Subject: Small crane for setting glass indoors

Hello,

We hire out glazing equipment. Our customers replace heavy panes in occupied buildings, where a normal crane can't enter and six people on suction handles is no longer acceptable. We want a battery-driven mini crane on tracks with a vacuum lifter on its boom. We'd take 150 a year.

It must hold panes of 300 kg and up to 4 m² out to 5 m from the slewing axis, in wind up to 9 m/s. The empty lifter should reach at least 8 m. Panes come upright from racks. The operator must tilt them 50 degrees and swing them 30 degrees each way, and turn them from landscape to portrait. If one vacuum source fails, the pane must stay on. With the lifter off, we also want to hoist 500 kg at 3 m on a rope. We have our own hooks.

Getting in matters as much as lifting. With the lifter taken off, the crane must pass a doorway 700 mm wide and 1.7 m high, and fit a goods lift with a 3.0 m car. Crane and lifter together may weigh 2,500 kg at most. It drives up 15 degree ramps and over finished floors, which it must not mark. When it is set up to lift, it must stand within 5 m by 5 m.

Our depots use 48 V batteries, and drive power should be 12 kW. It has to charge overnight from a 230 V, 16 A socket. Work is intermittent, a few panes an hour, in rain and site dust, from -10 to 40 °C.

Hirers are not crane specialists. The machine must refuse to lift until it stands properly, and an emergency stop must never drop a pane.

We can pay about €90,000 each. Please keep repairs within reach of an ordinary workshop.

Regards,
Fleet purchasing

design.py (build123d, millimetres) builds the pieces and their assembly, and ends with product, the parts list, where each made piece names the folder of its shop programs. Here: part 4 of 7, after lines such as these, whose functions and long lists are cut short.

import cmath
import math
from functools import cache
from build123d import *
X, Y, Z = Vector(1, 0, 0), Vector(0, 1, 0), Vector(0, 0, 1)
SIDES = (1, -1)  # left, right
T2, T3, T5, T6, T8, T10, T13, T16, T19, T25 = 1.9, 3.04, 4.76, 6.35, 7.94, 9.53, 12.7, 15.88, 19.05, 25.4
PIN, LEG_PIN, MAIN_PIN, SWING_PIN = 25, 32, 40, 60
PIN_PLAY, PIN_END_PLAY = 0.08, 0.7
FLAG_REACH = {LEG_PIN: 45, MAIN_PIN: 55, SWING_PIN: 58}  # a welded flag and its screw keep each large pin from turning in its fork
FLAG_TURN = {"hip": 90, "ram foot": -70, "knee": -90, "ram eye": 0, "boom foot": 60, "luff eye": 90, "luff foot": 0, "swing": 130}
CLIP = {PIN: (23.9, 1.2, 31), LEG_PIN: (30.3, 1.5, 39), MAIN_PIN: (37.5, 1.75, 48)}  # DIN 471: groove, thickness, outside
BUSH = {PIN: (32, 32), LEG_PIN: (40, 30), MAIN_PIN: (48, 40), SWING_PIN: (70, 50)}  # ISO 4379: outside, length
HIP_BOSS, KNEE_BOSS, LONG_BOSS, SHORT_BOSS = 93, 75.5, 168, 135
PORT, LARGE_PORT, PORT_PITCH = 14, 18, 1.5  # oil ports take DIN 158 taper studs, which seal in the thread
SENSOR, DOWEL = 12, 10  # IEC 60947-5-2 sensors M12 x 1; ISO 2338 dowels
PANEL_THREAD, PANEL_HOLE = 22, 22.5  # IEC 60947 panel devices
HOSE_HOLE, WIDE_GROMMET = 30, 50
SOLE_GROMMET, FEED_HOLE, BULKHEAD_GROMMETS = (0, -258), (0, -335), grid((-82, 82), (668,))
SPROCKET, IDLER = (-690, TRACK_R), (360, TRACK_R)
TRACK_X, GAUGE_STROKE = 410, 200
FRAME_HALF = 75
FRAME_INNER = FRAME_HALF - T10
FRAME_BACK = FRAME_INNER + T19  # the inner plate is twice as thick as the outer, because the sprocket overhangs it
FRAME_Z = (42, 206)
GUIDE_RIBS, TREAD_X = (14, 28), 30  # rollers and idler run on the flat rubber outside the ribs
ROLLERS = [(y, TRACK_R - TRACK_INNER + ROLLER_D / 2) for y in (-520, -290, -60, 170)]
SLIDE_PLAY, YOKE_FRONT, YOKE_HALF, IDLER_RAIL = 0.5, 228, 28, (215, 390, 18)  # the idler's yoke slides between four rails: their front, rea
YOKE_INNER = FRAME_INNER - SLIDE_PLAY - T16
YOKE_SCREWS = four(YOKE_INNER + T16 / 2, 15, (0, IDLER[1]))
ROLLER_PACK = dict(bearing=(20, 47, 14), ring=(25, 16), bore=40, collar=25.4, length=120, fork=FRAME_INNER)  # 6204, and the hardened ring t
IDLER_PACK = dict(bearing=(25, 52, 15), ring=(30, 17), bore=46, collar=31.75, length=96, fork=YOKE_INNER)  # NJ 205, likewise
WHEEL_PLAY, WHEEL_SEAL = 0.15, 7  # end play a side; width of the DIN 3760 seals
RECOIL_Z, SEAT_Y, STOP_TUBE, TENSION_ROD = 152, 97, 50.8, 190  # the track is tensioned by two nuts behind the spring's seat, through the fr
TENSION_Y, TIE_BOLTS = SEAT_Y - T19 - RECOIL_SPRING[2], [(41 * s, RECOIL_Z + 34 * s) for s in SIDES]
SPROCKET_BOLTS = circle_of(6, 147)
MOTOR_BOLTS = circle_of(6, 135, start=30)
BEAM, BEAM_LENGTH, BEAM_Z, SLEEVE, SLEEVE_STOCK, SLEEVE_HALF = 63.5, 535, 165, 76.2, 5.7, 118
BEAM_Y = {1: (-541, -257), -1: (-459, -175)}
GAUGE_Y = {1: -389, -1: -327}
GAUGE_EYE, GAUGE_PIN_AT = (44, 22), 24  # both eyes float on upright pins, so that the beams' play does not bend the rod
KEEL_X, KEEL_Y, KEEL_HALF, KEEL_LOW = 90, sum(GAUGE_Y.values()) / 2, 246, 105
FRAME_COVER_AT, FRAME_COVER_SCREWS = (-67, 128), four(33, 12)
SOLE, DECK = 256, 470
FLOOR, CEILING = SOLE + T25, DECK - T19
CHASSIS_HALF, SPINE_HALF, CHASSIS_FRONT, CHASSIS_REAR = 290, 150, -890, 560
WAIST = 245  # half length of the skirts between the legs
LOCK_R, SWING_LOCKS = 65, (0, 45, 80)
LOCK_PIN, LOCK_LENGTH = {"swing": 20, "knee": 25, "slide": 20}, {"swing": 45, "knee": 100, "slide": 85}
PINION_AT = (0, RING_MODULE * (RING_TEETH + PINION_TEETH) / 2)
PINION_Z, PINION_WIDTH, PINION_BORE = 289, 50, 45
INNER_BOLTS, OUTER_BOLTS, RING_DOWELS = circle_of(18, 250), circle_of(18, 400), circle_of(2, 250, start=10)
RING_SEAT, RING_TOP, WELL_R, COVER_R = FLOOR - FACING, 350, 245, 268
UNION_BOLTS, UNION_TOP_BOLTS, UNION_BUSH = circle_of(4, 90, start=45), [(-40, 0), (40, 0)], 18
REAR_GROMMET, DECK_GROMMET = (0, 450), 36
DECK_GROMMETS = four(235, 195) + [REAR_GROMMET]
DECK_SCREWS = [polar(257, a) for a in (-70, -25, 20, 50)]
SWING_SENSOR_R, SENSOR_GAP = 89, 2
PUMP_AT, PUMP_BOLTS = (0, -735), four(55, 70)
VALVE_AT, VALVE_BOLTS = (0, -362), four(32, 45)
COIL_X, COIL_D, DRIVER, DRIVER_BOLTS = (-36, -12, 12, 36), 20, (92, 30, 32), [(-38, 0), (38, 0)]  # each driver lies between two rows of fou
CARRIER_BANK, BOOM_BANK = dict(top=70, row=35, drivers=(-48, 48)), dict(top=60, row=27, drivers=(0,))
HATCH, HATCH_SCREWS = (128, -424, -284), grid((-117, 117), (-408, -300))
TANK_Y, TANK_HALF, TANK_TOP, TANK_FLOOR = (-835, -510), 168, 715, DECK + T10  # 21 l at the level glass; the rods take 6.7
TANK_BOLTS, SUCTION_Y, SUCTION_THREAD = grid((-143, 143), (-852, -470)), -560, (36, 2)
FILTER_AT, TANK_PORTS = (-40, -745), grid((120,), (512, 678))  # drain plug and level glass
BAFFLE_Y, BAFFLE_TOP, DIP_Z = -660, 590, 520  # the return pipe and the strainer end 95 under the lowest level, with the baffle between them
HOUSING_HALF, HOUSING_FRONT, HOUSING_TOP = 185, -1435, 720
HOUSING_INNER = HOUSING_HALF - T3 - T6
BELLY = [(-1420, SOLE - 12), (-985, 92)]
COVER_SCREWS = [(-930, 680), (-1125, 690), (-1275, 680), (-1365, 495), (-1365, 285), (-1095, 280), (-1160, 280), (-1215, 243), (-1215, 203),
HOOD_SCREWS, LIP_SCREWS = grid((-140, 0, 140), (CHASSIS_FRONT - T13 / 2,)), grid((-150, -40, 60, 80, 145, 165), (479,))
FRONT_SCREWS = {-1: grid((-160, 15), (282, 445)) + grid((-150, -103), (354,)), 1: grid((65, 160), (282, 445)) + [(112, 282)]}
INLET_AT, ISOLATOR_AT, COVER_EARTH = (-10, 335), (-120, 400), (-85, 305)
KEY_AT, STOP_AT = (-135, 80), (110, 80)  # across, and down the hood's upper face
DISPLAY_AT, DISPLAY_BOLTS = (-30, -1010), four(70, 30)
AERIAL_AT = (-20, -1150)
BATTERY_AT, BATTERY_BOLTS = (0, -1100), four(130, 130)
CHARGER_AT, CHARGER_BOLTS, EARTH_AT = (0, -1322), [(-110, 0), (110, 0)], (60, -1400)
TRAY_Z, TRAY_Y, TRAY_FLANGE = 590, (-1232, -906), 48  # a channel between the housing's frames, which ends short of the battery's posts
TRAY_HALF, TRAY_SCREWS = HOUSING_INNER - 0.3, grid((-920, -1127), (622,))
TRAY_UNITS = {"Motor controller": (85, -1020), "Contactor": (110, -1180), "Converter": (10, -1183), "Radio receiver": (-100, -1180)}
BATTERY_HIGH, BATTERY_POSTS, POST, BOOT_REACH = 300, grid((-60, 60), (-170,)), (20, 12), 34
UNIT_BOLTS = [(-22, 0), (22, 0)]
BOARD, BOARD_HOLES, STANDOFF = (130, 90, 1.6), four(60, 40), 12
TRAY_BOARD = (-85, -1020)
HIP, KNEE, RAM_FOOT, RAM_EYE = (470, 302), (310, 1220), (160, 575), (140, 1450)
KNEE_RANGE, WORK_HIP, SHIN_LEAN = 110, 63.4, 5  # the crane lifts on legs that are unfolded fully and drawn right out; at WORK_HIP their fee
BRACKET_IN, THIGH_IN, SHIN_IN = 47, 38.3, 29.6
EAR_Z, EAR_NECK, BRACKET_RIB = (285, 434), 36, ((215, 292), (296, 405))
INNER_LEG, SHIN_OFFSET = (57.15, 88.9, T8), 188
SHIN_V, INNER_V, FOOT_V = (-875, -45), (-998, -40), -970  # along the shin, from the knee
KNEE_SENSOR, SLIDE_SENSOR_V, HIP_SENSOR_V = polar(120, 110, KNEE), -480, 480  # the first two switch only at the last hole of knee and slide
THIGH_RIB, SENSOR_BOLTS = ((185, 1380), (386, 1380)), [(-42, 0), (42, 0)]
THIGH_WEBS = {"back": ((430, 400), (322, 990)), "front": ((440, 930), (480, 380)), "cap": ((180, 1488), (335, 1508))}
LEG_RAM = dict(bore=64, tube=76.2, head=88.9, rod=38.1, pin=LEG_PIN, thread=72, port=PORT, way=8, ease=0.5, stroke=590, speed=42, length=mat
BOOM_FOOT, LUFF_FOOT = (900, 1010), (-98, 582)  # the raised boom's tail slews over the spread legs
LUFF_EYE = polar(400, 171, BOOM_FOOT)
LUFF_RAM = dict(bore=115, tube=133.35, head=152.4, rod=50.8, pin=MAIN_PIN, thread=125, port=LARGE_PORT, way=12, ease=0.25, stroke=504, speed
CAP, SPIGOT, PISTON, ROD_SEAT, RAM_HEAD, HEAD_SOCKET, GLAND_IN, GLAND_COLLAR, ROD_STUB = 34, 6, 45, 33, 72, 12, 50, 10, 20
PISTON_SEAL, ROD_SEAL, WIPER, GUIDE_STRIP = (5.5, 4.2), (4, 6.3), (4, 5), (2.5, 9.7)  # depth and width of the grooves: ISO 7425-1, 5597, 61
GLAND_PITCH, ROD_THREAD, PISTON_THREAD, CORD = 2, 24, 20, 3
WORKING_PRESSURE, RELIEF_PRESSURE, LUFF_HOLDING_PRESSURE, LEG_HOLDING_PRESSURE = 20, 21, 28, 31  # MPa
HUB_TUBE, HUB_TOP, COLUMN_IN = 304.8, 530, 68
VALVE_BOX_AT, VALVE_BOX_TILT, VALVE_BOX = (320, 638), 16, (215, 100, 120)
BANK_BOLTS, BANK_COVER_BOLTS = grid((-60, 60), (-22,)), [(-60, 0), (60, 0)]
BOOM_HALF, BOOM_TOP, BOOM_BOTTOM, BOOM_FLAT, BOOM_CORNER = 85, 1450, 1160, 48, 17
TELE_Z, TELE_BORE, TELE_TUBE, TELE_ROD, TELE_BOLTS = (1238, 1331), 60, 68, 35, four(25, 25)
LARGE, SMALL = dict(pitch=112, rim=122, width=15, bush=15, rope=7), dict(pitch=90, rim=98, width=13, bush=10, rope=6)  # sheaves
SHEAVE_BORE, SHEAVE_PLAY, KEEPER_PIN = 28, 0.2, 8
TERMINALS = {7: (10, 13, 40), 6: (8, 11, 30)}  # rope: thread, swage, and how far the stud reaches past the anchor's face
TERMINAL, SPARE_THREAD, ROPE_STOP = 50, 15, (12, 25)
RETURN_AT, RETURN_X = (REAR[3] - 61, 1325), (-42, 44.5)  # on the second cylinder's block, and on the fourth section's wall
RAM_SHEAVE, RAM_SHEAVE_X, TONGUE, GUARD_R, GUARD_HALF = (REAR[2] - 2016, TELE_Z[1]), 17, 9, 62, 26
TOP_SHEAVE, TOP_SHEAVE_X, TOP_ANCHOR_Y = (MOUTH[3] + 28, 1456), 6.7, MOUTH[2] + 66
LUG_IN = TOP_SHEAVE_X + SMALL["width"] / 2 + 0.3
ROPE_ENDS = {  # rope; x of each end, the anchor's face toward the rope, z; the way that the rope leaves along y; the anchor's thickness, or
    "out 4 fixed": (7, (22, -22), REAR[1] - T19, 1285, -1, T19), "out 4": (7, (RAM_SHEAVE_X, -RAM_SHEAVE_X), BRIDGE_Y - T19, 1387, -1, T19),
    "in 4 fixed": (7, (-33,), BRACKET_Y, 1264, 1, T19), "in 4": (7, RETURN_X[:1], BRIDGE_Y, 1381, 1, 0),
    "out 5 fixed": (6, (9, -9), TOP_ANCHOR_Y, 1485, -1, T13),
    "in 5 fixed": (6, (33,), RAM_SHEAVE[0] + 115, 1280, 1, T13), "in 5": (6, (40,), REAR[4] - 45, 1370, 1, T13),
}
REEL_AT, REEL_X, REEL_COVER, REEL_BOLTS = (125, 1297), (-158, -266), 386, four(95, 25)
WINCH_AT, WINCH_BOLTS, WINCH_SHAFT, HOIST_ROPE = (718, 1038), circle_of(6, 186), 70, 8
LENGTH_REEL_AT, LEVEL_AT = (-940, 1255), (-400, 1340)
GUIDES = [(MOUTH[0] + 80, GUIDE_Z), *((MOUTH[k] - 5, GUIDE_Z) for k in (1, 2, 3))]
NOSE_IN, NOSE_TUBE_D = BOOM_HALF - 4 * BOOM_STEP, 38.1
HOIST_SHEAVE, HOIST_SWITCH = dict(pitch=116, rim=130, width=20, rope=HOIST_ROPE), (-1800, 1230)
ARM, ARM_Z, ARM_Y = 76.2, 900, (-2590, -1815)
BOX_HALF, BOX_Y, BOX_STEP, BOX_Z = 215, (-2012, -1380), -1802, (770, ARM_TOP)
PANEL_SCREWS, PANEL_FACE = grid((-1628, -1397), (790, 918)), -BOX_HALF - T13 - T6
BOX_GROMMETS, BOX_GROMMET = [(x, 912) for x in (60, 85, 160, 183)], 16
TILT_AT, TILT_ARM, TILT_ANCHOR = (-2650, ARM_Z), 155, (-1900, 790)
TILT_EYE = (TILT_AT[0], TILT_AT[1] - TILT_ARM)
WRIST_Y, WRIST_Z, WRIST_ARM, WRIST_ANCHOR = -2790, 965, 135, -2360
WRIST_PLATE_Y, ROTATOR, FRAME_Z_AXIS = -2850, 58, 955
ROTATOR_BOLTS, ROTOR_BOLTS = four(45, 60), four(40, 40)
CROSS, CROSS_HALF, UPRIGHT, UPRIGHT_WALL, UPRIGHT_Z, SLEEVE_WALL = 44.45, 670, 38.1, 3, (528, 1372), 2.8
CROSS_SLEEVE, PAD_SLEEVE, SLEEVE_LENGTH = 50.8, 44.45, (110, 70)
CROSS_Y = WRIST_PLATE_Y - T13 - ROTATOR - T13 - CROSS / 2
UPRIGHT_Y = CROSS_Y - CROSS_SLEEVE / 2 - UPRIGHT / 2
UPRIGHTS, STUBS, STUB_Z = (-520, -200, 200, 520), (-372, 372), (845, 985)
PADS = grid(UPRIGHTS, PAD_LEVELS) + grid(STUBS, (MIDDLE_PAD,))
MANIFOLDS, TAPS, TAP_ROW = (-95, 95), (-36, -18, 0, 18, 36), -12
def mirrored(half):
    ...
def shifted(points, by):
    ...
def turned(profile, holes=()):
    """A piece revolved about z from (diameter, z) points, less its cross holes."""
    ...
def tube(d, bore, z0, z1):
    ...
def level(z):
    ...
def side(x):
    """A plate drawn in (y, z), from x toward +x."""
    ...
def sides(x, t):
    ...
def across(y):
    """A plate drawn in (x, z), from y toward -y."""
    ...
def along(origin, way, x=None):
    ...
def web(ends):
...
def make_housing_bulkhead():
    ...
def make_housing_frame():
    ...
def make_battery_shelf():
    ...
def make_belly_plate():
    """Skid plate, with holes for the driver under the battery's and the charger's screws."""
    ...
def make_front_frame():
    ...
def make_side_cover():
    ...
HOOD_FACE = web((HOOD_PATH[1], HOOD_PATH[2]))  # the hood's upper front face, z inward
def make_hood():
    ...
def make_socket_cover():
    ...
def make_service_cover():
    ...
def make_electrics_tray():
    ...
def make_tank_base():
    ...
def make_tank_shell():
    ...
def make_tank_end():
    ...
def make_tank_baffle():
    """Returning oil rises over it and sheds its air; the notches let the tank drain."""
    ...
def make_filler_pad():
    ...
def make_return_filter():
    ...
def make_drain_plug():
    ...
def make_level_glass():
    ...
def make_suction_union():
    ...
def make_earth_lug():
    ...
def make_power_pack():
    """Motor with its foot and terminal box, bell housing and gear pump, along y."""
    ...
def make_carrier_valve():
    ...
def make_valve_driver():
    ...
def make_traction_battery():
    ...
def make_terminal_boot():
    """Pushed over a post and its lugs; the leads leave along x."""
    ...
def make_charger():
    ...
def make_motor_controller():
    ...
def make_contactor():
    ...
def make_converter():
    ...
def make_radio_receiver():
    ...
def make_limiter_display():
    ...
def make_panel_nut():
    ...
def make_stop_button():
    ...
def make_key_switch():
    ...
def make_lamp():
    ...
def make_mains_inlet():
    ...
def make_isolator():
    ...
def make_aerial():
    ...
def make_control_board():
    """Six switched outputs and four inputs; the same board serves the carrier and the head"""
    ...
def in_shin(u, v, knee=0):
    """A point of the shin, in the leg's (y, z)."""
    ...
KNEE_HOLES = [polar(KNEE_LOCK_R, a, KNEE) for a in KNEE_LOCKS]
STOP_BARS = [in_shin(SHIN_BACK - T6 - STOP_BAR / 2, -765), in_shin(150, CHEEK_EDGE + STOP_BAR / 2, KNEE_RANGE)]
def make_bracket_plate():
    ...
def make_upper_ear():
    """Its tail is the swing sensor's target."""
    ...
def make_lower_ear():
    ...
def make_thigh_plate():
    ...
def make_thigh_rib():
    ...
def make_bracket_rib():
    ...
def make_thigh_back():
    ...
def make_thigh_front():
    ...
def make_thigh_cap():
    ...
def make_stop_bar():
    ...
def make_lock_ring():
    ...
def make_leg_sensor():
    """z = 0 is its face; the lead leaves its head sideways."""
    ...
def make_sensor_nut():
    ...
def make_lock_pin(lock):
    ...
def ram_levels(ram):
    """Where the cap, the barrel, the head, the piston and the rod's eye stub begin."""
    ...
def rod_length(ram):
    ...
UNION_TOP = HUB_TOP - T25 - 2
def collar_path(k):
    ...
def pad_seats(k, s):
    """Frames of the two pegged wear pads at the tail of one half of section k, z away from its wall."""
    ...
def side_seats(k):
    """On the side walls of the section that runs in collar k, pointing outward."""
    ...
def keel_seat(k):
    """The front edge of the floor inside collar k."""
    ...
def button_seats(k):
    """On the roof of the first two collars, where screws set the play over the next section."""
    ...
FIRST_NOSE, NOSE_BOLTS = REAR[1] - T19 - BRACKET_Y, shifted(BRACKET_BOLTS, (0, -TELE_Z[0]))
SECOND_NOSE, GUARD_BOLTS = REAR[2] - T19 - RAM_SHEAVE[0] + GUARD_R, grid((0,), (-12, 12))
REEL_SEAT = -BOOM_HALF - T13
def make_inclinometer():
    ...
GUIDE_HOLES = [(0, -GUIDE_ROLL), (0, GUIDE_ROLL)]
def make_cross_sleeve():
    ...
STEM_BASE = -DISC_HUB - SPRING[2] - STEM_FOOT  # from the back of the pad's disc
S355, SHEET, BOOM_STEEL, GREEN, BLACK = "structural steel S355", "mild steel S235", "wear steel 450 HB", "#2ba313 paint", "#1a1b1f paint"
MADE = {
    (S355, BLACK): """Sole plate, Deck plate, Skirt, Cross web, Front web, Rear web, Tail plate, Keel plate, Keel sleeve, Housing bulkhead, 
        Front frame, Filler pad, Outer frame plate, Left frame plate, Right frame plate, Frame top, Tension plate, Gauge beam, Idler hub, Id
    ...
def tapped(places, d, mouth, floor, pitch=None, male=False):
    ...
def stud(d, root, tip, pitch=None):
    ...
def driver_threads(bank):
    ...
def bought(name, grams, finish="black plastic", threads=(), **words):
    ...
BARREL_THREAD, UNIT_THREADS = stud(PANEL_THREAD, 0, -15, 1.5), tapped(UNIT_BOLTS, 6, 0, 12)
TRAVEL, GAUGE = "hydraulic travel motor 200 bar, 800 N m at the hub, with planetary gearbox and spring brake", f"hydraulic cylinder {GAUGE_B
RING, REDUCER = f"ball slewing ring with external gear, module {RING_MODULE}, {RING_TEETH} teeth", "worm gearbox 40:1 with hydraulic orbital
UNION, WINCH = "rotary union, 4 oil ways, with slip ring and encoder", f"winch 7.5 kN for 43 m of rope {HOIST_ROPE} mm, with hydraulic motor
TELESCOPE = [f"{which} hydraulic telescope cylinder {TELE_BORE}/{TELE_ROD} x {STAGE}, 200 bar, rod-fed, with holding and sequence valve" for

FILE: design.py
REEL, ROTATOR_UNIT = "spring hose reel with swivel, 7.5 m", "worm slewing drive 62:1 with gear motor 24 V 200 W and encoder"
TILT_UNIT, SWING_UNIT = (f"self-locking linear actuator 24 V {rating} with potentiometer and end switches" for rating in ("500 W, 28 kN", "200 W, 8 kN"))
REEL_FACE = REEL_SEAT - REEL_X[1] - T3
IDLER_BEARING, WHEEL_PACKS = "cylindrical roller bearing NJ 205", {"Roller": ROLLER_PACK, "Idler": IDLER_PACK}
PIN_SIZES = {"": PIN, "Leg": LEG_PIN, "Main": MAIN_PIN, "Swing": SWING_PIN}
BOUGHT = {
    "Mains inlet": bought("mains inlet 230 V 16 A with cap", 140, "light grey plastic", BARREL_THREAD),
    "Battery isolator": bought("battery isolator switch 48 V 300 A", 220, "#1c3f94 plastic", BARREL_THREAD),
    "Key switch": bought("key switch 22 mm, 24 V", 50, threads=BARREL_THREAD),
    "Stop button": bought("emergency stop button 22 mm, 2 NC", 60, "red plastic", BARREL_THREAD),
    "Ready lamp": bought("LED indicator 22 mm 24 V 0.5 W, green", 25, "green plastic", BARREL_THREAD),
    "Alarm lamp": bought("LED indicator with buzzer 22 mm 24 V 0.5 W, red", 25, "red plastic", BARREL_THREAD),
    "Battery meter": bought("battery meter 24 V", 35, threads=BARREL_THREAD),
    "Charging socket": bought("charging socket 24 V 10 A with flap", 60, threads=BARREL_THREAD),
    "Panel nut": bought("back nut M22x1.5", 3, threads=tapped([(0, 0)], PANEL_THREAD, 0, 6, 1.5)),
    "Limiter display": bought("moment limiter with display, level sensor and outrigger interlock, RS-485, 24 V 8 W", 1600, threads=tapped(DISPLAY_BOLTS, 6, 0, 12)),
    "Traction battery": bought("LiFePO4 battery 48 V 130 Ah with BMS protection, fuse and thermistor", 60000, "dark grey paint", tapped(BATTERY_BOLTS, 10, 0, 20)),
    "Charger": bought("battery charger 230 V to 48 V, 1200 W, fused", 4200, "aluminium", tapped(CHARGER_BOLTS, 6, 0, 12)),
    "Motor controller": bought("motor controller 48 V 300 A", 2000, threads=UNIT_THREADS),
    "Contactor": bought("contactor 300 A, coil 24 V", 700, threads=UNIT_THREADS),
    "Converter": bought("DC-DC converter 48 V to 24 V 10 A, with input fuse", 450, "aluminium", UNIT_THREADS),
    "Radio receiver": bought("radio remote control receiver 24 V 2 W, RS-485, with enable relay", 300, "yellow plastic", UNIT_THREADS),
    "Power pack": bought("motor 48 V 12000 W with gear pump, 200 bar, 30 l/min", 40000, "dark grey paint", tapped(PUMP_BOLTS, 10, 0, 18)),
    "Aerial": bought("puck aerial 433 MHz with M22 bush", 60, threads=BARREL_THREAD),
    "Valve driver": bought("valve driver 24 V, RS-485, 8 proportional outputs of 2 A, 12 sensor inputs, IP67", 180),
    "Leg sensor": bought("inductive proximity sensor M12x1, 24 V", 35, "nickel", stud(SENSOR, 32, 0, 1)),
    "Sensor nut": bought("thin lock nut M12x1", 4, "nickel", tapped([(0, 0)], SENSOR, 0, 4, 1)),
    "Carrier valve bank": bought("hydraulic valve bank, 8 sections with relief valve, 16 coils 24 V with hand overrides", 12000, "steel", tapped(VALVE_BOLTS, 10, 0, 18) + driver_threads(CARRIER_BANK)),
    "Boom valve bank": bought("hydraulic valve bank, 4 sections, 8 coils 24 V with hand overrides", 6500, "steel",
                              driver_threads(BOOM_BANK) + tapped(BANK_BOLTS, 8, 0, 16) + tapped(BANK_COVER_BOLTS, 6, VALVE_BOX[2] - T3, VALVE_BOX[2] - T3 - 14)),
    "Return filter": bought("oil return filter 40 l/min with dip pipe, breather and filler cap", 700, threads=stud(PANEL_THREAD, 0, -10, 1.5)),
    "Drain plug": bought("drain plug M22x1.5 with bonded seal", 60, "zinc steel", stud(PANEL_THREAD, 0, -9, 1.5)),
    "Level glass": bought("oil level glass M22x1.5 with bonded seal", 25, "aluminium", stud(PANEL_THREAD, 0, -9, 1.5)),
    "Cover hinge": bought("weld-on butt hinge 52 x 32", 35, BLACK, material=SHEET),
    "Luff holding valve": bought(f"pilot-operated counterbalance valve set to {10 * LUFF_HOLDING_PRESSURE} bar, with pressure sensor 24 V, M18x1.5", 1400, GREEN, stud(LARGE_PORT, 0, -12, PORT_PITCH)),
    "Holding valve": bought(f"pilot-operated check valve with relief at {10 * LEG_HOLDING_PRESSURE} bar and pressure switch 24 V, M14x1.5", 600, GREEN, stud(PORT, 0, -12, PORT_PITCH)),
    "Port elbow": bought("hydraulic elbow M14x1.5", 60, GREEN, stud(PORT, 0, -10, PORT_PITCH)),
    "Luff elbow": bought("hydraulic elbow M18x1.5", 110, GREEN, stud(LARGE_PORT, 0, -10, PORT_PITCH)),
    "Quick coupler": bought("quick coupler on a swivel elbow M14x1.5", 220, "zinc steel", stud(PORT, 0, -16, PORT_PITCH)),
    "Rubber track": bought("rubber track 180 x 72 x 38, non-marking", 24000, "#9b9a90 rubber", material="rubber"),
    "Travel motor": bought(TRAVEL, 9000, BLACK, tapped(MOTOR_BOLTS, 10, -FRAME_INNER, 16 - FRAME_INNER)),
    "Travel hub": bought(TRAVEL, 7500, BLACK, tapped(SPROCKET_BOLTS, 8, -T19 / 2, -T19 / 2 - 14)),
    "Gauge cylinder": bought(GAUGE, 3000, BLACK),
    "Gauge rod": bought(GAUGE, 1800, "chrome"),
    "Idler bearing inner": bought(IDLER_BEARING, 45, "steel"),
    "Idler bearing outer": bought(IDLER_BEARING, 95, "steel"),
    **{f"{wheel} seal ring": bought("hardened and ground inner ring IR {}x{}x{}".format(pack["bearing"][0], *pack["ring"]), pack["ring"][0], "steel") for wheel, pack in WHEEL_PACKS.items()},
    **{f"{wheel} seal": bought(f"shaft seal DIN 3760 {pack['ring'][0]}x{pack['bearing'][1]}x{WHEEL_SEAL} with dust lip", 14, "black rubber", material="rubber NBR") for wheel, pack in WHEEL_PACKS.items()},
    "Slewing ring inner": bought(RING, 24000, "steel"),
    "Slewing ring gear": bought(RING, 34000, "steel", tapped(OUTER_BOLTS, 16, RING_TOP, RING_TOP - 32)),
    "Slew reducer": bought(REDUCER, 20000, BLACK),
    "Slew shaft": bought(REDUCER, 3600, "steel", tapped([(0, 0)], 10, PINION_Z, PINION_Z + 22)),

    "Rotary union stem": bought(UNION, 6000, "steel", tapped(UNION_BOLTS, 10, RING_SEAT, RING_SEAT + 18)),
    "Rotary union sleeve": bought(UNION, 6000, "steel", tapped(UNION_TOP_BOLTS, 8, UNION_TOP, UNION_TOP - 20)),
    "Union bush": bought(f"rubber-metal bush 8 x {UNION_BUSH} x 29", 25, "zinc steel"),
    "First telescope cylinder": bought(TELESCOPE[0], 15000, BLACK, tapped(TELE_BOLTS, 10, 0, 22) + tapped(NOSE_BOLTS, 10, FIRST_NOSE, FIRST_NOSE - 22)),
    "Second telescope cylinder": bought(TELESCOPE[1], 19000, BLACK, tapped(TELE_BOLTS, 10, 0, 22) + tapped(GUARD_BOLTS, 8, SECOND_NOSE, SECOND_NOSE - 18)),
    "First telescope rod": bought(TELESCOPE[0], 9800, "chrome", tapped([(0, 0)], 16, 0, 32)),
    "Second telescope rod": bought(TELESCOPE[1], 9800, "chrome", tapped([(0, 0)], 16, 0, 32)),
    "Winch case": bought(WINCH, 15000, GREEN),
    "Winch drum": bought(WINCH, 24000, "steel"),
    "Reel spindle": bought(REEL, 8000, BLACK, tapped(REEL_BOLTS, 8, REEL_FACE, REEL_FACE - 16) + stud(20, 0, -12)),
    "Reel drum": bought(REEL, 6000, "#a9adb5 paint"),
    "Length reel": bought("cable reel length sensor 7 m with potentiometer, 24 V", 1300),
    "Inclinometer": bought("inclinometer, angle sensor 24 V", 200),
    "Over-hoist switch": bought("limit switch with lever, 24 V, NC", 220),
    "Tube plug": bought(f"ribbed tube plug for round tube {NOSE_TUBE_D}", 6, GREEN.replace("paint", "plastic"), material="LDPE"),
    "Work light": bought("LED work light 24 V 10 W", 200, "dark grey plastic", UNIT_THREADS),
    **{f"{lock.title()} lock pin": bought(f"ball lock pin {LOCK_PIN[lock]} x {length} with ring", round(50 + 0.006 * LOCK_PIN[lock] ** 2 * length), "zinc steel") for lock, length in LOCK_LENGTH.items()},
    **{f"{size} bush".strip().capitalize(): bought(f"bush ISO 4379 {d}x{BUSH[d][0]}x{BUSH[d][1]}, with graphite plugs", round(0.0069 * (BUSH[d][0] ** 2 - d**2) * BUSH[d][1]), "bronze", material="phosphor bronze")
       for size, d in PIN_SIZES.items()},
    **{f"{size} circlip".strip().capitalize(): bought(f"circlip DIN 471 {d}x{CLIP[d][1]}", round(0.0035 * d**2), "blackened steel", material="spring steel", flexible=True) for size, d in PIN_SIZES.items() if d in CLIP},
    **{f"{length} sheave bush": bought(f"bush {PIN}x{SHEAVE_BORE}x{size['bush']}, high-tensile bronze with graphite plugs", size["bush"], "bronze", material="phosphor bronze")
       for length, size in (("Long", LARGE), ("Short", SMALL))},
    "Vacuum gauge": bought("vacuum gauge 50 mm, M10x1", 90, "stainless steel", stud(10, 0, -14, 1)),
    "Head battery": bought("sealed lead-acid battery 24 V 12 Ah with fuse", 7800, threads=UNIT_THREADS),
    "Actuator driver": bought("three-channel DC motor driver 24 V, 3 x 25 A, with main contactor on its enable input", 350, "aluminium", UNIT_THREADS),
    "Vacuum pump": bought("diaphragm vacuum pump 24 V 45 W", 1300, "aluminium", UNIT_THREADS),
    "Vacuum valve": bought("vacuum manifold with check valve, release solenoid 24 V 8 W and vacuum switch", 400, threads=UNIT_THREADS),
    "Vacuum reservoir": bought("vacuum reservoir 0.5 l", 450, "aluminium", UNIT_THREADS),
    "Vacuum filter": bought("vacuum filter with water trap", 180, "light grey plastic", UNIT_THREADS),
    "Vacuum manifold": bought("vacuum manifold, five outlets with taps", 180, "aluminium"),
    "Junction box": bought("junction box IP67 with terminals", 450, threads=UNIT_THREADS),
    "Hose elbow": bought("push-in elbow M10x1 for hose 10", 25, "nickel", stud(10, 0, -7, 1)),
    **{name: bought(f"swaged stud terminal M{thread}, grade 10.9, for compacted rope {rope} mm", 5 * thread, "zinc steel", stud(thread, SPARE_THREAD, -reach))
       for name, (rope, (thread, _, reach)) in zip(("Large rope terminal", "Rope terminal"), TERMINALS.items())},
    "Rope stop": bought("swaged stop sleeve for compacted rope 6 mm", 18, "zinc steel"),
    "Power-fail alarm": bought("sounder 22 mm 24 V with its own cell, for loss of supply or vacuum", 45, threads=BARREL_THREAD),
    "Fuse block": bought("fuse block 24 V with blade fuses 40 A, 10 A and 7.5 A", 90, threads=UNIT_THREADS),
    "Arm cap": bought(f"ribbed tube plug for square tube {ARM}", 35, material="LDPE"),
    "Suction union": bought("suction screen with hose union M36x2, 25 bore, and bonded seal", 330, "zinc steel", stud(SUCTION_THREAD[0], 0, -12, SUCTION_THREAD[1])),
    "Earth lug": bought("ring terminal M6 with serrated face", 2, "tin"),
    "Terminal boot": bought("battery terminal boot for leads of 70 mm2", 20, "black rubber", material="rubber EPDM"),
    "Deck grommet": bought(f"hose grommet for a {DECK_GROMMET} mm hole", 8, "black rubber", material="rubber EPDM"),
    "Wide grommet": bought(f"hose grommet for a {WIDE_GROMMET} mm hole", 10, "black rubber", material="rubber EPDM"),
    "Box grommet": bought(f"cable grommet for a {BOX_GROMMET} mm hole", 1, "black rubber", material="rubber EPDM"),
    "Tube cap": bought(f"ribbed tube plug for square tube {UPRIGHT}", 9, material="LDPE"),
    "Tilt actuator": bought(TILT_UNIT, 9500, "aluminium"),
    "Tilt actuator rod": bought(TILT_UNIT, 2200, "chrome"),
    "Swing actuator": bought(SWING_UNIT, 3800),
    "Swing actuator rod": bought(SWING_UNIT, 1200, "chrome"),
    "Rotator case": bought(ROTATOR_UNIT, 8500, BLACK, tapped(ROTATOR_BOLTS, 10, 0, 18)),
    "Rotator ring": bought(ROTATOR_UNIT, 3000, "steel", tapped(ROTOR_BOLTS, 10, ROTATOR, ROTATOR - 13.5)),
}
STANDARD = {
    "Bearing inner": "BEARING 6204", "Bearing outer": "BEARING 6204", "Standoff": f"STANDOFF M3x{STANDOFF}", "Earth stud": "STUD M6x12", "Adaptor washer": "ISO7089 M16",
    "Leg gland seal": "ORING 60.5x3", "Luff gland seal": "ORING 111.5x3", "Leg piston O-ring": "ORING 37x3", "Luff piston O-ring": "ORING 49.5x3", "Stem seal": "ORING 12.5x2",
    "Ring dowel": "ISO2338 10x40", "Reducer dowel": "ISO2338 10x30", "Short keeper pin": "ISO2338 8x18", "Long keeper pin": "ISO2338 8x40",
    "Tension rod, thread lock": f"ROD M16x{TENSION_ROD}", "Axle set screw, thread lock": "ISO4026 M8x16", "Side screw": "ISO4026 M16x20",
}
BOUGHT["Pad washer"] = bought("washer ISO 7093 M8", 6, "zinc steel")
MADE_THREADS = {"Guide post": stud(8, -2, -9), "Guide base": tapped(GUIDE_HOLES, 8, T10, 0)}
for kind, ram in (("Leg", LEG_RAM), ("Luff", LUFF_RAM)):
    for name, what, d in (("piston seal", "piston seal ISO 7425-1, bore", ram["bore"]), ("rod seal", "rod seal ISO 5597, rod", ram["rod"]), ("wiper", "wiper ISO 6195, rod", ram["rod"])):
        BOUGHT[f"{kind} {name}"] = bought(f"polyurethane {what} {d}", round(d / 12), "#1c5fb4 plastic", material="TPE")
    for name, d in (("piston", ram["bore"]), ("rod", ram["rod"])):
        BOUGHT[f"{kind} {name} strip"] = bought(f"PTFE-bronze guide tape {GUIDE_STRIP[1]} x {GUIDE_STRIP[0]}, cut for {d}", round(d / 5), "brown plastic", material="PTFE")
    MADE_THREADS |= {
        f"{kind} cylinder head": tapped([(0, 0)], ram["thread"], RAM_HEAD, RAM_HEAD - 22, GLAND_PITCH), f"{kind} cylinder gland": stud(ram["thread"], -4, -22, GLAND_PITCH),
        f"{kind} piston rod": tapped([(0, 0)], ROD_THREAD, rod_length(ram), rod_length(ram) - 34, 3), f"{kind} rod end": stud(ROD_THREAD, -6, -28, 3),
    }
PIECES = {name: {"folder": name.lower().replace(" ", "_"), "material": material, "finish": finish}
          for (material, finish), names in MADE.items() for name in map(str.strip, names.split(","))}
for name, threads in MADE_THREADS.items():
    PIECES[name]["threads"] = threads

# ================================================================ where everything stands
TRACKS = [Pos(s * TRACK_X, 0, 0) for s in SIDES]
LEGS = [Pos(x, y, 0) * Rot(0, 0, 90 - 90 * sy) for (x, y), (_, sy) in zip(PIVOTS, CORNERS)]
OUTWARD = [sx * sy for sx, sy in CORNERS]  # the side of each leg that faces away from the boom
SHIN = Pos(0, *KNEE) * Rot(SHIN_LEAN, 0, 0)
ANKLE = in_shin(SHIN_OFFSET, FOOT_V)
LEG_RAMS, LUFF_RAMS = each(LEGS, [aimed(RAM_FOOT, RAM_EYE)]), [aimed(LUFF_FOOT, LUFF_EYE)]
HERE = [Location()]
COPIES, PLACE, SHAPE = {}, {}, {}


def fit(name, piece, places, role=None):
    """Copies of a piece at these places, noted under their role (or the piece's name) for the product's lists."""
    first = sum(copy.rpartition("-")[0] == name for copy in PLACE)
    names = [f"{name}-{first + k + 1}" for k in range(len(places))]
    COPIES[role or name], SHAPE[name] = names, piece
    PLACE.update(zip(names, places))
    return [at * piece for at in places]


def places_of(role):
    return [PLACE[copy] for copy in COPIES[role]]


def on_tracks(places):
    """places(s) on both tracks; s is the way outward."""
    return [track * at for track, s in zip(TRACKS, SIDES) for at in places(s)]


def on_legs(places):
    return [leg * at for leg, out in zip(LEGS, OUTWARD) for at in places(out)]


def outer(s, x, t):
    """The plate on side s of a pair that stands x from the middle."""
    return side(x if s > 0 else -x - t)


def ribbed(ends, x, s):
    """A rib that stands on edge on side s, from one (y, z) to another."""
    way = Vector(0, *ends[1]) - Vector(0, *ends[0])
    return along((s * x, *ends[0]), way.cross(X * s), way) * level(-T10 / 2)


def bearing_seats(frames, pack, z=0):
    return ends_of(frames, 2 * (bearing_level(pack) + z))


def clips(role, size):
    d, grip = GRIPS[size]
    return each(places_of(role), [Rot(180, 0, 0) * level(grip / 2 + PIN_END_PLAY + 0.05)])


def keyed(name, at, way):
    """A pin's frame, with its head toward way and its flag along its own x."""
    return crosswise(at, 0, way) * Rot(0, 0, 90 + way * (FLAG_TURN[name] - 90))


def flags_on(role, size):
    return each(places_of(role), [level(GRIPS[size][1] / 2)])


def flag_screws(role, d):
    return each(places_of(role), [Pos(FLAG_REACH[d], 0, T5)])


def in_ram(rams, ram, part, z=0, *places):
    return each(rams, [level(ram_levels(ram)[part] + z) * at for at in places or HERE])


def ram_port(rams, ram, part, z):
    return in_ram(rams, ram, part, z, along((0, -ram["head" if part == "head" else "tube"] / 2, 0), -Y))


def terminals_of(end):
    """Where a rope's terminals stand, z toward the rope; in a tapped anchor they seat on their shoulders."""
    _, xs, y, z, way, anchor = ROPE_ENDS[end]
    return [along((x, y, z), Y * way, Z) * level(0 if anchor else -SPARE_THREAD) for x in xs]


def rope_nuts(end):
    """A nut behind the anchor sets the rope, and one ahead of it locks the setting."""
    anchor = ROPE_ENDS[end][-1]
    return each(terminals_of(end), [level(0), Rot(180, 0, 0) * level(anchor)]) if anchor else []


def ends_on(rope, places):
    return [at for end in ROPE_ENDS if ROPE_ENDS[end][0] == rope for at in places(end)]


def ram_eye(rams, z):
    return each(rams, [crosswise((0, z))])


if __name__ == "__main__":
    FLIP = Rot(180, 0, 0)
    roller_axes, idler_axes = on_tracks(lambda s: [crosswise(at) for at in ROLLERS]), each(TRACKS, [crosswise(IDLER)])
    motor_axes = on_tracks(lambda s: [crosswise(SPROCKET, 0, s)])
    gauge_axes = [crosswise((GAUGE_Y[s], BEAM_Z), -s * GAUGE_BASE, s) for s in SIDES]
    gauge_pins = each(gauge_axes, [along((0, 0, 0), Y, Z), along((0, 0, GAUGE_REACH), Y, -Z)])  # upright, with x away from the plate that their lugs stand on
    recoil_axes = each(TRACKS, [along((0, TENSION_Y, RECOIL_Z), Y)])
    swing_axes = [along((*pivot, (SOLE + DECK) / 2), Z, Vector(*screw) - Vector(*pivot)) for pivot, screw in zip(PIVOTS, SWING_FLAG_SCREWS)]
    swing_bosses = each(LEGS, [level((FLOOR + CEILING) / 2)])
    shins, feet = each(LEGS, [SHIN]), each(LEGS, [Pos(0, *ANKLE)])
    tray, shelf, box_floor = level(TRAY_Z), level(SOLE), level(BOX_Z[0])
    front = across(FRONT_FRAME_Y - T6)
    pinion_axis = Pos(*PINION_AT, 0)
    valve_box = crosswise(VALVE_BOX_AT, -COLUMN_IN - T16, -1) * Rot(0, 0, -VALVE_BOX_TILT) * level(T6)
    winch, reel = crosswise(WINCH_AT, BOOM_HALF + T13), crosswise(REEL_AT, REEL_SEAT, -1)
    reel_face = crosswise(REEL_AT, REEL_X[1] + T3, -1)
    sensor_pads = [crosswise((LENGTH_REEL_AT[0] + 32, LENGTH_REEL_AT[1] + 72), -BOOM_HALF, -1), crosswise(LEVEL_AT, BOOM_HALF)]
    guides = [crosswise(at, -collar_path(k)[2][0], -1) for k, at in enumerate(GUIDES)]
    tail_seats = lambda seat, *sections: [pad_seats(k, s)[seat] for k in sections for s in SIDES]
    mouth_seats = [at for k in range(4) for at in side_seats(k)]
    keel_seats, buttons = [keel_seat(k) for k in range(4)], [at for k in range(4) for at in button_seats(k)]
    large_axes = [crosswise(RAM_SHEAVE, s * (RAM_SHEAVE_X - LARGE["width"] / 2), s) for s in SIDES] + [crosswise(RETURN_AT, RETURN_X[0] + LARGE["width"] / 2, -1)]
    small_axes = [crosswise(TOP_SHEAVE, s * (TOP_SHEAVE_X + SMALL["width"] / 2), -s) for s in SIDES] + [crosswise(RETURN_AT, RETURN_X[1] + SMALL["width"] / 2, -1)]
    sheave_guard, hoist_switch = Pos(0, *RAM_SHEAVE), crosswise(HOIST_SWITCH, -NOSE_IN - T8, -1)
    hose_bracket = across(-1745)
    panel = side(PANEL_FACE)
    tilt_line = aimed(TILT_ANCHOR, TILT_EYE)
    swing_line = along((-WRIST_ARM, WRIST_ANCHOR, WRIST_Z), -Y, Z)
    wrist_plate, rotator = across(WRIST_PLATE_Y), across(WRIST_PLATE_Y - T13) * Pos(0, FRAME_Z_AXIS)
    beam = crosswise((CROSS_Y, FRAME_Z_AXIS))
    uprights = [Pos(x, UPRIGHT_Y, 0) for x in UPRIGHTS]
    pads = on(across(UPRIGHT_Y - PAD_SLEEVE / 2 + STEM_BASE), PADS)
    manifolds = [Pos(x, CROSS_Y, FRAME_Z_AXIS + CROSS / 2) for x in MANIFOLDS]
    bush, main_bush, clip, main_clip = make_bush(PIN), make_bush(MAIN_PIN), make_circlip(PIN), make_circlip(MAIN_PIN)
    leg_bush, leg_clip, wrist_boss = make_bush(LEG_PIN), make_circlip(LEG_PIN), make_wrist_boss()
    hip_boss, knee_boss, long_boss = make_hip_boss(), make_knee_boss(), make_long_boss()
    hip_pin, knee_pin, foot_pin = make_hip_pin(), make_knee_pin(), make_foot_pin()
    leg_flag, main_flag, leg_sensor, valve_driver, aerial = make_leg_flag(), make_main_flag(), make_leg_sensor(), make_valve_driver(), make_aerial()
    sheave_pin, inclinometer, board, standoff = make_sheave_pin(), make_inclinometer(), make_control_board(), make_standoff()
    receiver, stop_button, key_switch, lamp, panel_nut = make_radio_receiver(), make_stop_button(), make_key_switch(), make_lamp(), make_panel_nut()
    cross_sleeve, sensor_nut = make_cross_sleeve(), make_sensor_nut()
    SCREWS = {
        "Axle screw": "ISO4762 M10x25", "Motor screw": "ISO4762 M10x35", "Sprocket screw": "ISO4762 M8x30", "Tie bolt": "ISO4017 M12x220", "Yoke screw": "ISO4762 M8x35",
        "Base screw": "ISO4762 M10x40", "Ring screw": "ISO4762 M16x65", "Column screw": "ISO4762 M16x50", "Reducer screw": "ISO4762 M12x30",
        "Pinion screw": "ISO4762 M10x20", "Union screw": "ISO4762 M8x45", "Tank screw": "ISO4762 M8x25", "Cover screw": "ISO7380 M6x10", "Long cover screw": "ISO7380 M6x16",
        "Unit screw": "ISO4762 M6x20", "Battery screw": "ISO4762 M10x25", "Board screw": "ISO7045 M3x6", "Swing stop screw": "ISO4762 M12x12", "Slide stop screw": "ISO4762 M6x12",
        "Piston screw": "ISO4762 M20x40", "Valve screw": "ISO4762 M8x20", "Cylinder screw": "ISO4762 M10x35", "Rod screw": "ISO4017 M16x45", "Winch screw": "ISO4762 M8x20",
        "Button screw": "ISO7380 M8x16", "Adaptor bolt": "ISO4017 M16x35", "Foot bolt": "ISO4017 M10x25", "Lid screw": "ISO7380 M5x16", "Rotator screw": "ISO4762 M10x25", "Sleeve screw": "ISO4017 M6x16",
        "Sensor screw": "ISO4762 M6x14", "Tray screw": "ISO7380 M6x8", "Panel screw": "ISO7380 M5x30", "Stop bolt": "ISO4017 M6x12",
        "Keeper screw": "ISO4762 M6x12", "Roof screw": "ISO4017 M8x20", "Flag screw": "ISO7380 M8x12",
    }
    NUTS = {"Rope nut": "ISO4032 M8", "Roof nut": "ISO4032 M8", "Side nut": "ISO4035 M16", "Large rope nut": "ISO4032 M10", "Tension nut": "ISO4032 M16", "Weld nut": "ISO4032 M6", "Box weld nut": "ISO4032 M5", "Lock nut": "ISO7040 M6"}
    LOCKED = {name: name + ", thread lock" for name in ("Axle screw", "Motor screw", "Sprocket screw", "Tie bolt", "Yoke screw", "Pinion screw", "Swing stop screw", "Slide stop screw", "Piston screw",
                                                        "Valve screw", "Cylinder screw", "Rod screw", "Winch screw", "Button screw", "Foot bolt", "Adaptor bolt", "Rotator screw", "Sleeve screw",
                                                        "Keeper screw", "Flag screw")}
    screws = lambda name, places, role=None: fit(LOCKED.get(name, name), make_screw(SCREWS[name]), places, role or name)
    nuts = lambda name, places, role=None: fit(name, make_nut(NUTS[name]), places, role)

    assembly = Compound(children=[
        *fit("Sole plate", make_sole_plate(), [level(SOLE)]),  # Sole plate
        *fit("Deck plate", make_deck_plate(), [level(CEILING)]),  # Deck plate
        *fit("Skirt", make_skirt(), sides(CHASSIS_HALF - T19, T19)),  # Skirt
        *fit("Cross web", make_cross_web(), each([Rot(0, 0, 0), Rot(0, 0, 180)], [across(WAIST), across(T19 - WAIST)])),  # Cross web
        *fit("Front web", make_front_web(), sides(SPINE_HALF - T19, T19)),  # Front web
        *fit("Rear web", make_rear_web(), sides(SPINE_HALF - T19, T19)),  # Rear web
        *fit("Tail plate", make_tail_plate(), [across(CHASSIS_REAR)]),  # Tail plate
        *fit("Keel plate", make_keel_plate(), [side(KEEL_X), Pos(0, 2 * KEEL_Y, 0) * Rot(0, 0, 180) * side(KEEL_X)]),  # Keel plate
        *fit("Keel sleeve", make_keel_sleeve(), [crosswise((y, BEAM_Z)) for s in SIDES for y in BEAM_Y[s]]),  # Keel sleeve
        *fit("Housing bulkhead", make_housing_bulkhead(), [across(CHASSIS_FRONT)]),  # Housing bulkhead
        *fit("Housing frame", make_housing_frame(), sides(HOUSING_INNER, T6)),  # Housing frame
        *fit("Battery shelf", make_battery_shelf(), [shelf]),  # Battery shelf
        *fit("Belly plate", make_belly_plate(), [web(BELLY)]),  # Belly plate
        *fit("Front frame", make_front_frame(), [across(FRONT_FRAME_Y)]),  # Front frame
        *fit("Side cover", make_side_cover(), sides(HOUSING_HALF - T3, T3)),  # Side cover
        *screws("Cover screw", on(side(HOUSING_HALF), COVER_SCREWS) + under(side(-HOUSING_HALF), COVER_SCREWS), "side screws"),  # Cover screw
        *fit("Socket cover", make_socket_cover(), [front]),  # Socket cover
        *fit("Service cover", make_service_cover(), [front]),  # Service cover
        *screws("Cover screw", on(front, FRONT_SCREWS[1] + FRONT_SCREWS[-1] + LIP_SCREWS, T3), "front screws"),  # Cover screw
        *fit("Mains inlet", make_mains_inlet(), on(front, [INLET_AT], T3)),  # Mains inlet
        *fit("Battery isolator", make_isolator(), on(front, [ISOLATOR_AT], T3)),  # Battery isolator
        *fit("Earth stud", turned([(0, 0), (6, 0), (6, 11.4), (4.8, 12), (0, 12)]), under(front, [COVER_EARTH], T3)),  # Earth stud
        *fit("Earth lug", make_earth_lug(), each(under(front, [COVER_EARTH]), [Rot(0, 0, 180)]), "cover lug"),  # Earth lug
        *nuts("Lock nut", under(front, [COVER_EARTH], -1), "earth nut"),  # Lock nut
        *fit("Hood", make_hood(), HERE),  # Hood
        *screws("Long cover screw", on(level(HOUSING_TOP), HOOD_SCREWS), "hood screws"),  # Long cover screw
        *fit("Key switch", key_switch, under(HOOD_FACE, [KEY_AT]), "carrier key"),  # Key switch
        *fit("Stop button", stop_button, under(HOOD_FACE, [STOP_AT]), "carrier stop"),  # Stop button
        *fit("Panel nut", panel_nut, under(front, [INLET_AT, ISOLATOR_AT]), "front nuts"),  # Panel nut
        *fit("Panel nut", panel_nut, on(HOOD_FACE, [KEY_AT, STOP_AT], T3) + under(level(HOOD_UNDER), [AERIAL_AT]), "hood nuts"),  # Panel nut
        *fit("Aerial", aerial, on(level(HOUSING_TOP), [AERIAL_AT]), "carrier aerial"),  # Aerial
        *fit("Limiter display", make_limiter_display(), on(level(HOUSING_TOP), [DISPLAY_AT])),  # Limiter display
        *screws("Cover screw", under(level(HOOD_UNDER), shifted(DISPLAY_BOLTS, DISPLAY_AT)), "display screws"),  # Cover screw
        *fit("Traction battery", make_traction_battery(), on(shelf, [BATTERY_AT], T13)),  # Traction battery
        *fit("Terminal boot", make_terminal_boot(), each(places_of("Traction battery"), [Pos(x, y, BATTERY_HIGH) * Rot(0, 0, 180 * (x < 0)) for x, y in BATTERY_POSTS])),  # Terminal boot
        *screws("Battery screw", under(shelf, shifted(BATTERY_BOLTS, BATTERY_AT))),  # Battery screw
        *fit("Charger", make_charger(), on(shelf, [CHARGER_AT], T13)),  # Charger
        *screws("Unit screw", under(shelf, shifted(CHARGER_BOLTS, CHARGER_AT)), "charger screws"),  # Unit screw
        *fit("Earth lug", SHAPE["Earth lug"], on(shelf, [EARTH_AT], T13), "shelf lug"),  # Earth lug
        *screws("Cover screw", on(shelf, [EARTH_AT], T13 + 1), "earth screw"),  # Cover screw
        *fit("Electrics tray", make_electrics_tray(), HERE),  # Electrics tray
        *screws("Tray screw", on(side(T3 - TRAY_HALF), TRAY_SCREWS) + under(side(TRAY_HALF - T3), TRAY_SCREWS), "tray screws"),  # Tray screw
        *fit("Motor controller", make_motor_controller(), on(tray, [TRAY_UNITS["Motor controller"]], T3)),  # Motor controller
        *fit("Contactor", make_contactor(), on(tray, [TRAY_UNITS["Contactor"]], T3)),  # Contactor
        *fit("Converter", make_converter(), on(tray, [TRAY_UNITS["Converter"]], T3)),  # Converter
        *fit("Radio receiver", receiver, on(tray, [TRAY_UNITS["Radio receiver"]], T3), "carrier receiver"),  # Radio receiver
        *screws("Cover screw", under(tray, [p for at in TRAY_UNITS.values() for p in shifted(UNIT_BOLTS, at)]), "tray unit screws"),  # Cover screw
        *fit("Standoff", standoff, on(tray, shifted(BOARD_HOLES, TRAY_BOARD)), "tray standoffs"),  # Standoff
        *fit("Control board", board, on(tray, [TRAY_BOARD], STANDOFF), "carrier board"),  # Control board
        *screws("Board screw", on(tray, shifted(BOARD_HOLES, TRAY_BOARD), STANDOFF + BOARD[2]), "carrier board screws"),  # Board screw
        *fit("Power pack", make_power_pack(), on(level(FLOOR), [PUMP_AT])),  # Power pack
        *fit("Carrier valve bank", make_carrier_valve(), on(level(FLOOR), [VALVE_AT])),  # Carrier valve bank
        *fit("Valve driver", valve_driver, each(places_of("Carrier valve bank"), [Pos(x, 0, CARRIER_BANK["top"]) for x in CARRIER_BANK["drivers"]]), "carrier drivers"),  # Valve driver
        *screws("Unit screw", each(places_of("carrier drivers"), on(level(8), DRIVER_BOLTS)), "carrier driver screws"),  # Unit screw
        *fit("Valve hatch", make_valve_hatch(), [level(DECK)]),  # Valve hatch
        *screws("Cover screw", on(level(DECK + T3), HATCH_SCREWS), "hatch screws"),  # Cover screw
        *screws("Base screw", under(level(SOLE), shifted(PUMP_BOLTS, PUMP_AT) + shifted(VALVE_BOLTS, VALVE_AT)), "pump screws"),  # Base screw
        *fit("Tank base", make_tank_base(), [level(DECK)]),  # Tank base
        *fit("Tank shell", make_tank_shell(), HERE),  # Tank shell
        *fit("Tank end", make_tank_end(), sides(TANK_HALF - T3, T3)),  # Tank end
        *fit("Tank baffle", make_tank_baffle(), [across(BAFFLE_Y)]),  # Tank baffle
        *fit("Filler pad", make_filler_pad(), on(level(TANK_TOP), [FILTER_AT]) + under(across(TANK_Y[1]), TANK_PORTS)),  # Filler pad
        *fit("Drain plug", make_drain_plug(), under(across(TANK_Y[1] + T10), TANK_PORTS[:1])),  # Drain plug
        *fit("Level glass", make_level_glass(), under(across(TANK_Y[1] + T10), TANK_PORTS[1:])),  # Level glass
        *fit("Return filter", make_return_filter(), on(level(TANK_TOP + T10), [FILTER_AT])),  # Return filter
        *fit("Suction union", make_suction_union(), under(level(DECK), [(0, SUCTION_Y)])),  # Suction union
        *screws("Tank screw", on(level(TANK_FLOOR), TANK_BOLTS)),  # Tank screw
        *fit("Deck grommet", make_grommet(DECK_GROMMET, T19), on(level(DECK), DECK_GROMMETS)),  # Deck grommet
        *fit("Wide grommet", make_grommet(WIDE_GROMMET, T13), on(level(FLOOR), [SOLE_GROMMET]), "sole grommet"),  # Wide grommet
        *fit("Wide grommet", SHAPE["Wide grommet"], on(across(CHASSIS_FRONT), BULKHEAD_GROMMETS, T13), "bulkhead grommets"),  # Wide grommet
        *fit("Deck cover", make_deck_cover(), [level(DECK), level(DECK + T3) * Rot(0, 180, 0)]),  # Deck cover
        *screws("Cover screw", on(level(DECK + T3), mirrored(DECK_SCREWS)), "deck screws"),  # Cover screw

        *fit("Outer frame plate", make_outer_frame_plate(), on_tracks(lambda s: [outer(s, FRAME_INNER, T10)])),  # Outer frame plate
        *fit("Frame cover", make_frame_cover(), on_tracks(lambda s: [crosswise(FRAME_COVER_AT, s * FRAME_HALF, s)])),  # Frame cover

        *screws("Cover screw", each(places_of("Frame cover"), on(level(T2), FRAME_COVER_SCREWS)), "frame screws"),  # Cover screw
        *fit("Left frame plate", make_left_frame_plate(), [TRACKS[0] * outer(-1, FRAME_INNER, T19)]),  # Left frame plate
        *fit("Right frame plate", make_right_frame_plate(), [TRACKS[1] * outer(1, FRAME_INNER, T19)]),  # Right frame plate
        *fit("Frame top", make_frame_top(), each(TRACKS, [level(FRAME_Z[1] - T6)])),  # Frame top
        *fit("Tension plate", make_tension_plate(), each(TRACKS, [across(TENSION_Y)])),  # Tension plate
        *fit("Gauge beam", make_gauge_beam(), on_tracks(lambda s: [crosswise((y, BEAM_Z), s * FRAME_INNER, -s) for y in BEAM_Y[s]])),  # Gauge beam
        *fit("Roller", make_roller(), roller_axes),  # Roller
        *fit("Roller axle", make_roller_axle(), roller_axes),  # Roller axle
        *fit("Bearing inner", make_bearing_inner(), bearing_seats(roller_axes, ROLLER_PACK)),  # Bearing inner
        *fit("Bearing outer", make_bearing_outer(), bearing_seats(roller_axes, ROLLER_PACK)),  # Bearing outer
        *fit("Roller seal ring", make_seal_ring(ROLLER_PACK), bearing_seats(roller_axes, ROLLER_PACK, ROLLER_PACK["bearing"][2])),  # Roller seal ring
        *fit("Roller seal", make_wheel_seal(ROLLER_PACK), ends_of(roller_axes, ROLLER_PACK["length"])),  # Roller seal
        *screws("Axle screw", on_tracks(lambda s: [crosswise(at, s * FRAME_HALF, s) for at in ROLLERS]), "outer roller screws"),  # Axle screw, thread lock
        *screws("Motor screw", on_tracks(lambda s: [crosswise(at, -s * FRAME_BACK, -s) for at in ROLLERS]), "inner roller screws"),  # Motor screw, thread lock
        *fit("Idler hub", make_idler_hub(), idler_axes),  # Idler hub
        *fit("Idler wheel", make_idler_wheel(), each(idler_axes, [level(TREAD_X), level(-TREAD_X - T16)])),  # Idler wheel
        *fit("Idler axle", make_idler_axle(), idler_axes),  # Idler axle
        *fit("Idler bearing inner", make_idler_bearing_inner(), bearing_seats(idler_axes, IDLER_PACK)),  # Idler bearing inner
        *fit("Idler bearing outer", make_idler_bearing_outer(), bearing_seats(idler_axes, IDLER_PACK)),  # Idler bearing outer
        *fit("Idler seal ring", make_seal_ring(IDLER_PACK), bearing_seats(idler_axes, IDLER_PACK, IDLER_PACK["bearing"][2])),  # Idler seal ring
        *fit("Idler seal", make_wheel_seal(IDLER_PACK), ends_of(idler_axes, IDLER_PACK["length"])),  # Idler seal
        *fit("Idler rail", make_idler_rail(), each(each(TRACKS, [level(IDLER[1] + s * (YOKE_HALF + SLIDE_PLAY + IDLER_RAIL[2] / 2)) for s in SIDES]), sides(FRAME_INNER - T16, T16))),  # Idler rail
        *fit("Yoke bar", make_yoke_bar(), each(TRACKS, sides(YOKE_INNER, T16))),  # Yoke bar
        *fit("Yoke bridge", make_yoke_bridge(), each(TRACKS, [across(YOKE_FRONT + T19)])),  # Yoke bridge
        *screws("Yoke screw", each(TRACKS, on(across(YOKE_FRONT), YOKE_SCREWS))),  # Yoke screw, thread lock
        *fit("Axle set screw, thread lock", make_set_screw(8, 16), each(places_of("Yoke bar"), [along((IDLER[0] + IDLER_PACK["bearing"][0] / 2 + 16, IDLER[1], T16 / 2), X)]), "Axle set screw"),  # Axle set screw, thread lock
        *fit("Tension rod, thread lock", tube(16, 0, -TENSION_ROD, 0), each(TRACKS, [along((0, YOKE_FRONT + T19, RECOIL_Z), Y)]), "Tension rod"),  # Tension rod, thread lock
        *nuts("Tension nut", each(TRACKS, [along((0, SEAT_Y + k * NUT["ISO4032 M16"][1], RECOIL_Z), Y) for k in (0, 1)])),  # Tension nut
        *fit("Spring seat", make_spring_seat(), each(TRACKS, [across(SEAT_Y)])),  # Spring seat
        *fit("Stop tube", make_stop_tube(), recoil_axes),  # Stop tube
        *fit("Recoil spring", make_recoil_spring(), recoil_axes),  # Recoil spring
        *screws("Tie bolt", each(TRACKS, under(across(SEAT_Y), TIE_BOLTS))),  # Tie bolt, thread lock
        *fit("Travel motor", make_travel_motor(), motor_axes),  # Travel motor
        *fit("Travel hub", make_travel_hub(), motor_axes),  # Travel hub
        *screws("Motor screw", each(motor_axes, under(level(-FRAME_BACK), MOTOR_BOLTS))),  # Motor screw, thread lock
        *fit("Sprocket", make_sprocket(), each(TRACKS, [crosswise(SPROCKET, -T19 / 2)])),  # Sprocket
        *screws("Sprocket screw", each(motor_axes, on(level(T19 / 2), SPROCKET_BOLTS))),  # Sprocket screw, thread lock
        *fit("Rubber track", make_track(), TRACKS),  # Rubber track
        *fit("Gauge cylinder", make_gauge_cylinder(), gauge_axes),  # Gauge cylinder
        *fit("Gauge rod", make_gauge_rod(), gauge_axes),  # Gauge rod
        *fit("Gauge lug", make_gauge_lug(), each(gauge_pins, [Pos(-GAUGE_PIN_AT, 0, z) for z in (LUG_IN, -LUG_IN - T8)])),  # Gauge lug
        *fit("Sheave pin", sheave_pin, gauge_pins, "gauge pins"),  # Sheave pin
        *fit("Circlip", clip, clips("gauge pins", "Sheave pin"), "gauge clips"),  # Circlip

        *fit("Bracket plate", make_bracket_plate(), each(LEGS, sides(BRACKET_IN, T8))),  # Bracket plate
        *fit("Bracket rib", make_bracket_rib(), on_legs(lambda out: [ribbed(BRACKET_RIB, BRACKET_IN + T8, out)])),  # Bracket rib
        *fit("Lower ear", make_lower_ear(), each(LEGS, [level(EAR_Z[0])])),  # Lower ear
        *fit("Upper ear", make_upper_ear(), each(LEGS, [level(EAR_Z[1])])),  # Upper ear
        *fit("Swing boss", make_swing_boss(), swing_bosses, "swing boss"),  # Swing boss
        *fit("Swing bush", make_bush(SWING_PIN), ends_of(swing_bosses, LONG_BOSS), "swing bushes"),  # Swing bush
        *fit("Swing pin", make_swing_pin(), swing_axes),  # Swing pin
        *fit("Swing flag", make_swing_flag(), flags_on("Swing pin", "Swing pin")),  # Swing flag
        *screws("Flag screw", flag_screws("Swing flag", SWING_PIN), "swing flag screw"),  # Flag screw, thread lock
        *fit("Leg sensor", leg_sensor, on(level(CEILING - SENSOR_GAP), SWING_SENSORS), "swing sensor"),  # Leg sensor
        *fit("Sensor nut", sensor_nut, each(places_of("swing sensor"), [level(SENSOR_GAP + T19)]), "swing sensor nut"),  # Sensor nut
        *screws("Swing stop screw", each(LEGS, under(level(EAR_Z[0]), [(0, -LOCK_R)]))),  # Swing stop screw, thread lock
        *fit("Swing lock pin", make_lock_pin("swing"), on_legs(lambda out: [Pos(0, -LOCK_R, DECK) * Rot(0, 0, -90 * out)]), "swing lock"),  # Swing lock pin
        *fit("Thigh plate", make_thigh_plate(), each(LEGS, sides(THIGH_IN, T8))),  # Thigh plate
        *fit("Thigh back", make_thigh_back(), each(LEGS, [web(THIGH_WEBS["back"])])),  # Thigh back
        *fit("Thigh front", make_thigh_front(), each(LEGS, [web(THIGH_WEBS["front"])])),  # Thigh front
        *fit("Thigh cap", make_thigh_cap(), each(LEGS, [web(THIGH_WEBS["cap"])])),  # Thigh cap
        *fit("Stop bar", make_stop_bar(), each(LEGS, [crosswise(at) for at in STOP_BARS])),  # Stop bar
        *fit("Lock ring", make_lock_ring(), on_legs(lambda out: [crosswise(at, out * (THIGH_IN + T8), out) for at in KNEE_HOLES])),  # Lock ring
        *fit("Hip boss", hip_boss, each(LEGS, [crosswise(HIP)]), "thigh boss"),  # Hip boss
        *fit("Leg bush", leg_bush, ends_of(places_of("thigh boss"), HIP_BOSS), "thigh bushes"),  # Leg bush
        *fit("Hip pin", hip_pin, on_legs(lambda out: [keyed("hip", HIP, out), keyed("ram foot", RAM_FOOT, out)]), "bracket pins"),  # Hip pin
        *fit("Leg flag", leg_flag, flags_on("bracket pins", "Hip pin"), "bracket flags"),  # Leg flag
        *screws("Flag screw", flag_screws("bracket flags", LEG_PIN), "bracket flag screws"),  # Flag screw, thread lock
        *fit("Leg circlip", leg_clip, clips("bracket pins", "Hip pin"), "bracket clips"),  # Leg circlip
        *fit("Knee pin", knee_pin, on_legs(lambda out: [keyed("knee", KNEE, out), keyed("ram eye", RAM_EYE, out)]), "thigh pins"),  # Knee pin
        *fit("Leg flag", leg_flag, flags_on("thigh pins", "Knee pin"), "thigh flags"),  # Leg flag
        *screws("Flag screw", flag_screws("thigh flags", LEG_PIN), "thigh flag screws"),  # Flag screw, thread lock
        *fit("Thigh rib", make_thigh_rib(), on_legs(lambda out: [ribbed(THIGH_RIB, THIGH_IN + T8, out)])),  # Thigh rib
        *fit("Leg sensor", leg_sensor, on_legs(lambda out: [crosswise(KNEE_SENSOR, -out * THIGH_IN, -out)]), "knee sensor"),  # Leg sensor
        *fit("Sensor nut", sensor_nut, each(places_of("knee sensor"), [level(T8)]), "knee sensor nut"),  # Sensor nut
        *fit("Inclinometer", inclinometer, each(LEGS, [web(THIGH_WEBS["back"]) * Pos(0, HIP_SENSOR_V, T6) * Rot(0, 0, 90)]), "hip sensor"),  # Inclinometer
        *screws("Sensor screw", each(places_of("hip sensor"), on(level(6), SENSOR_BOLTS)), "hip sensor screws"),  # Sensor screw
        *fit("Leg circlip", leg_clip, clips("thigh pins", "Knee pin"), "thigh clips"),  # Leg circlip
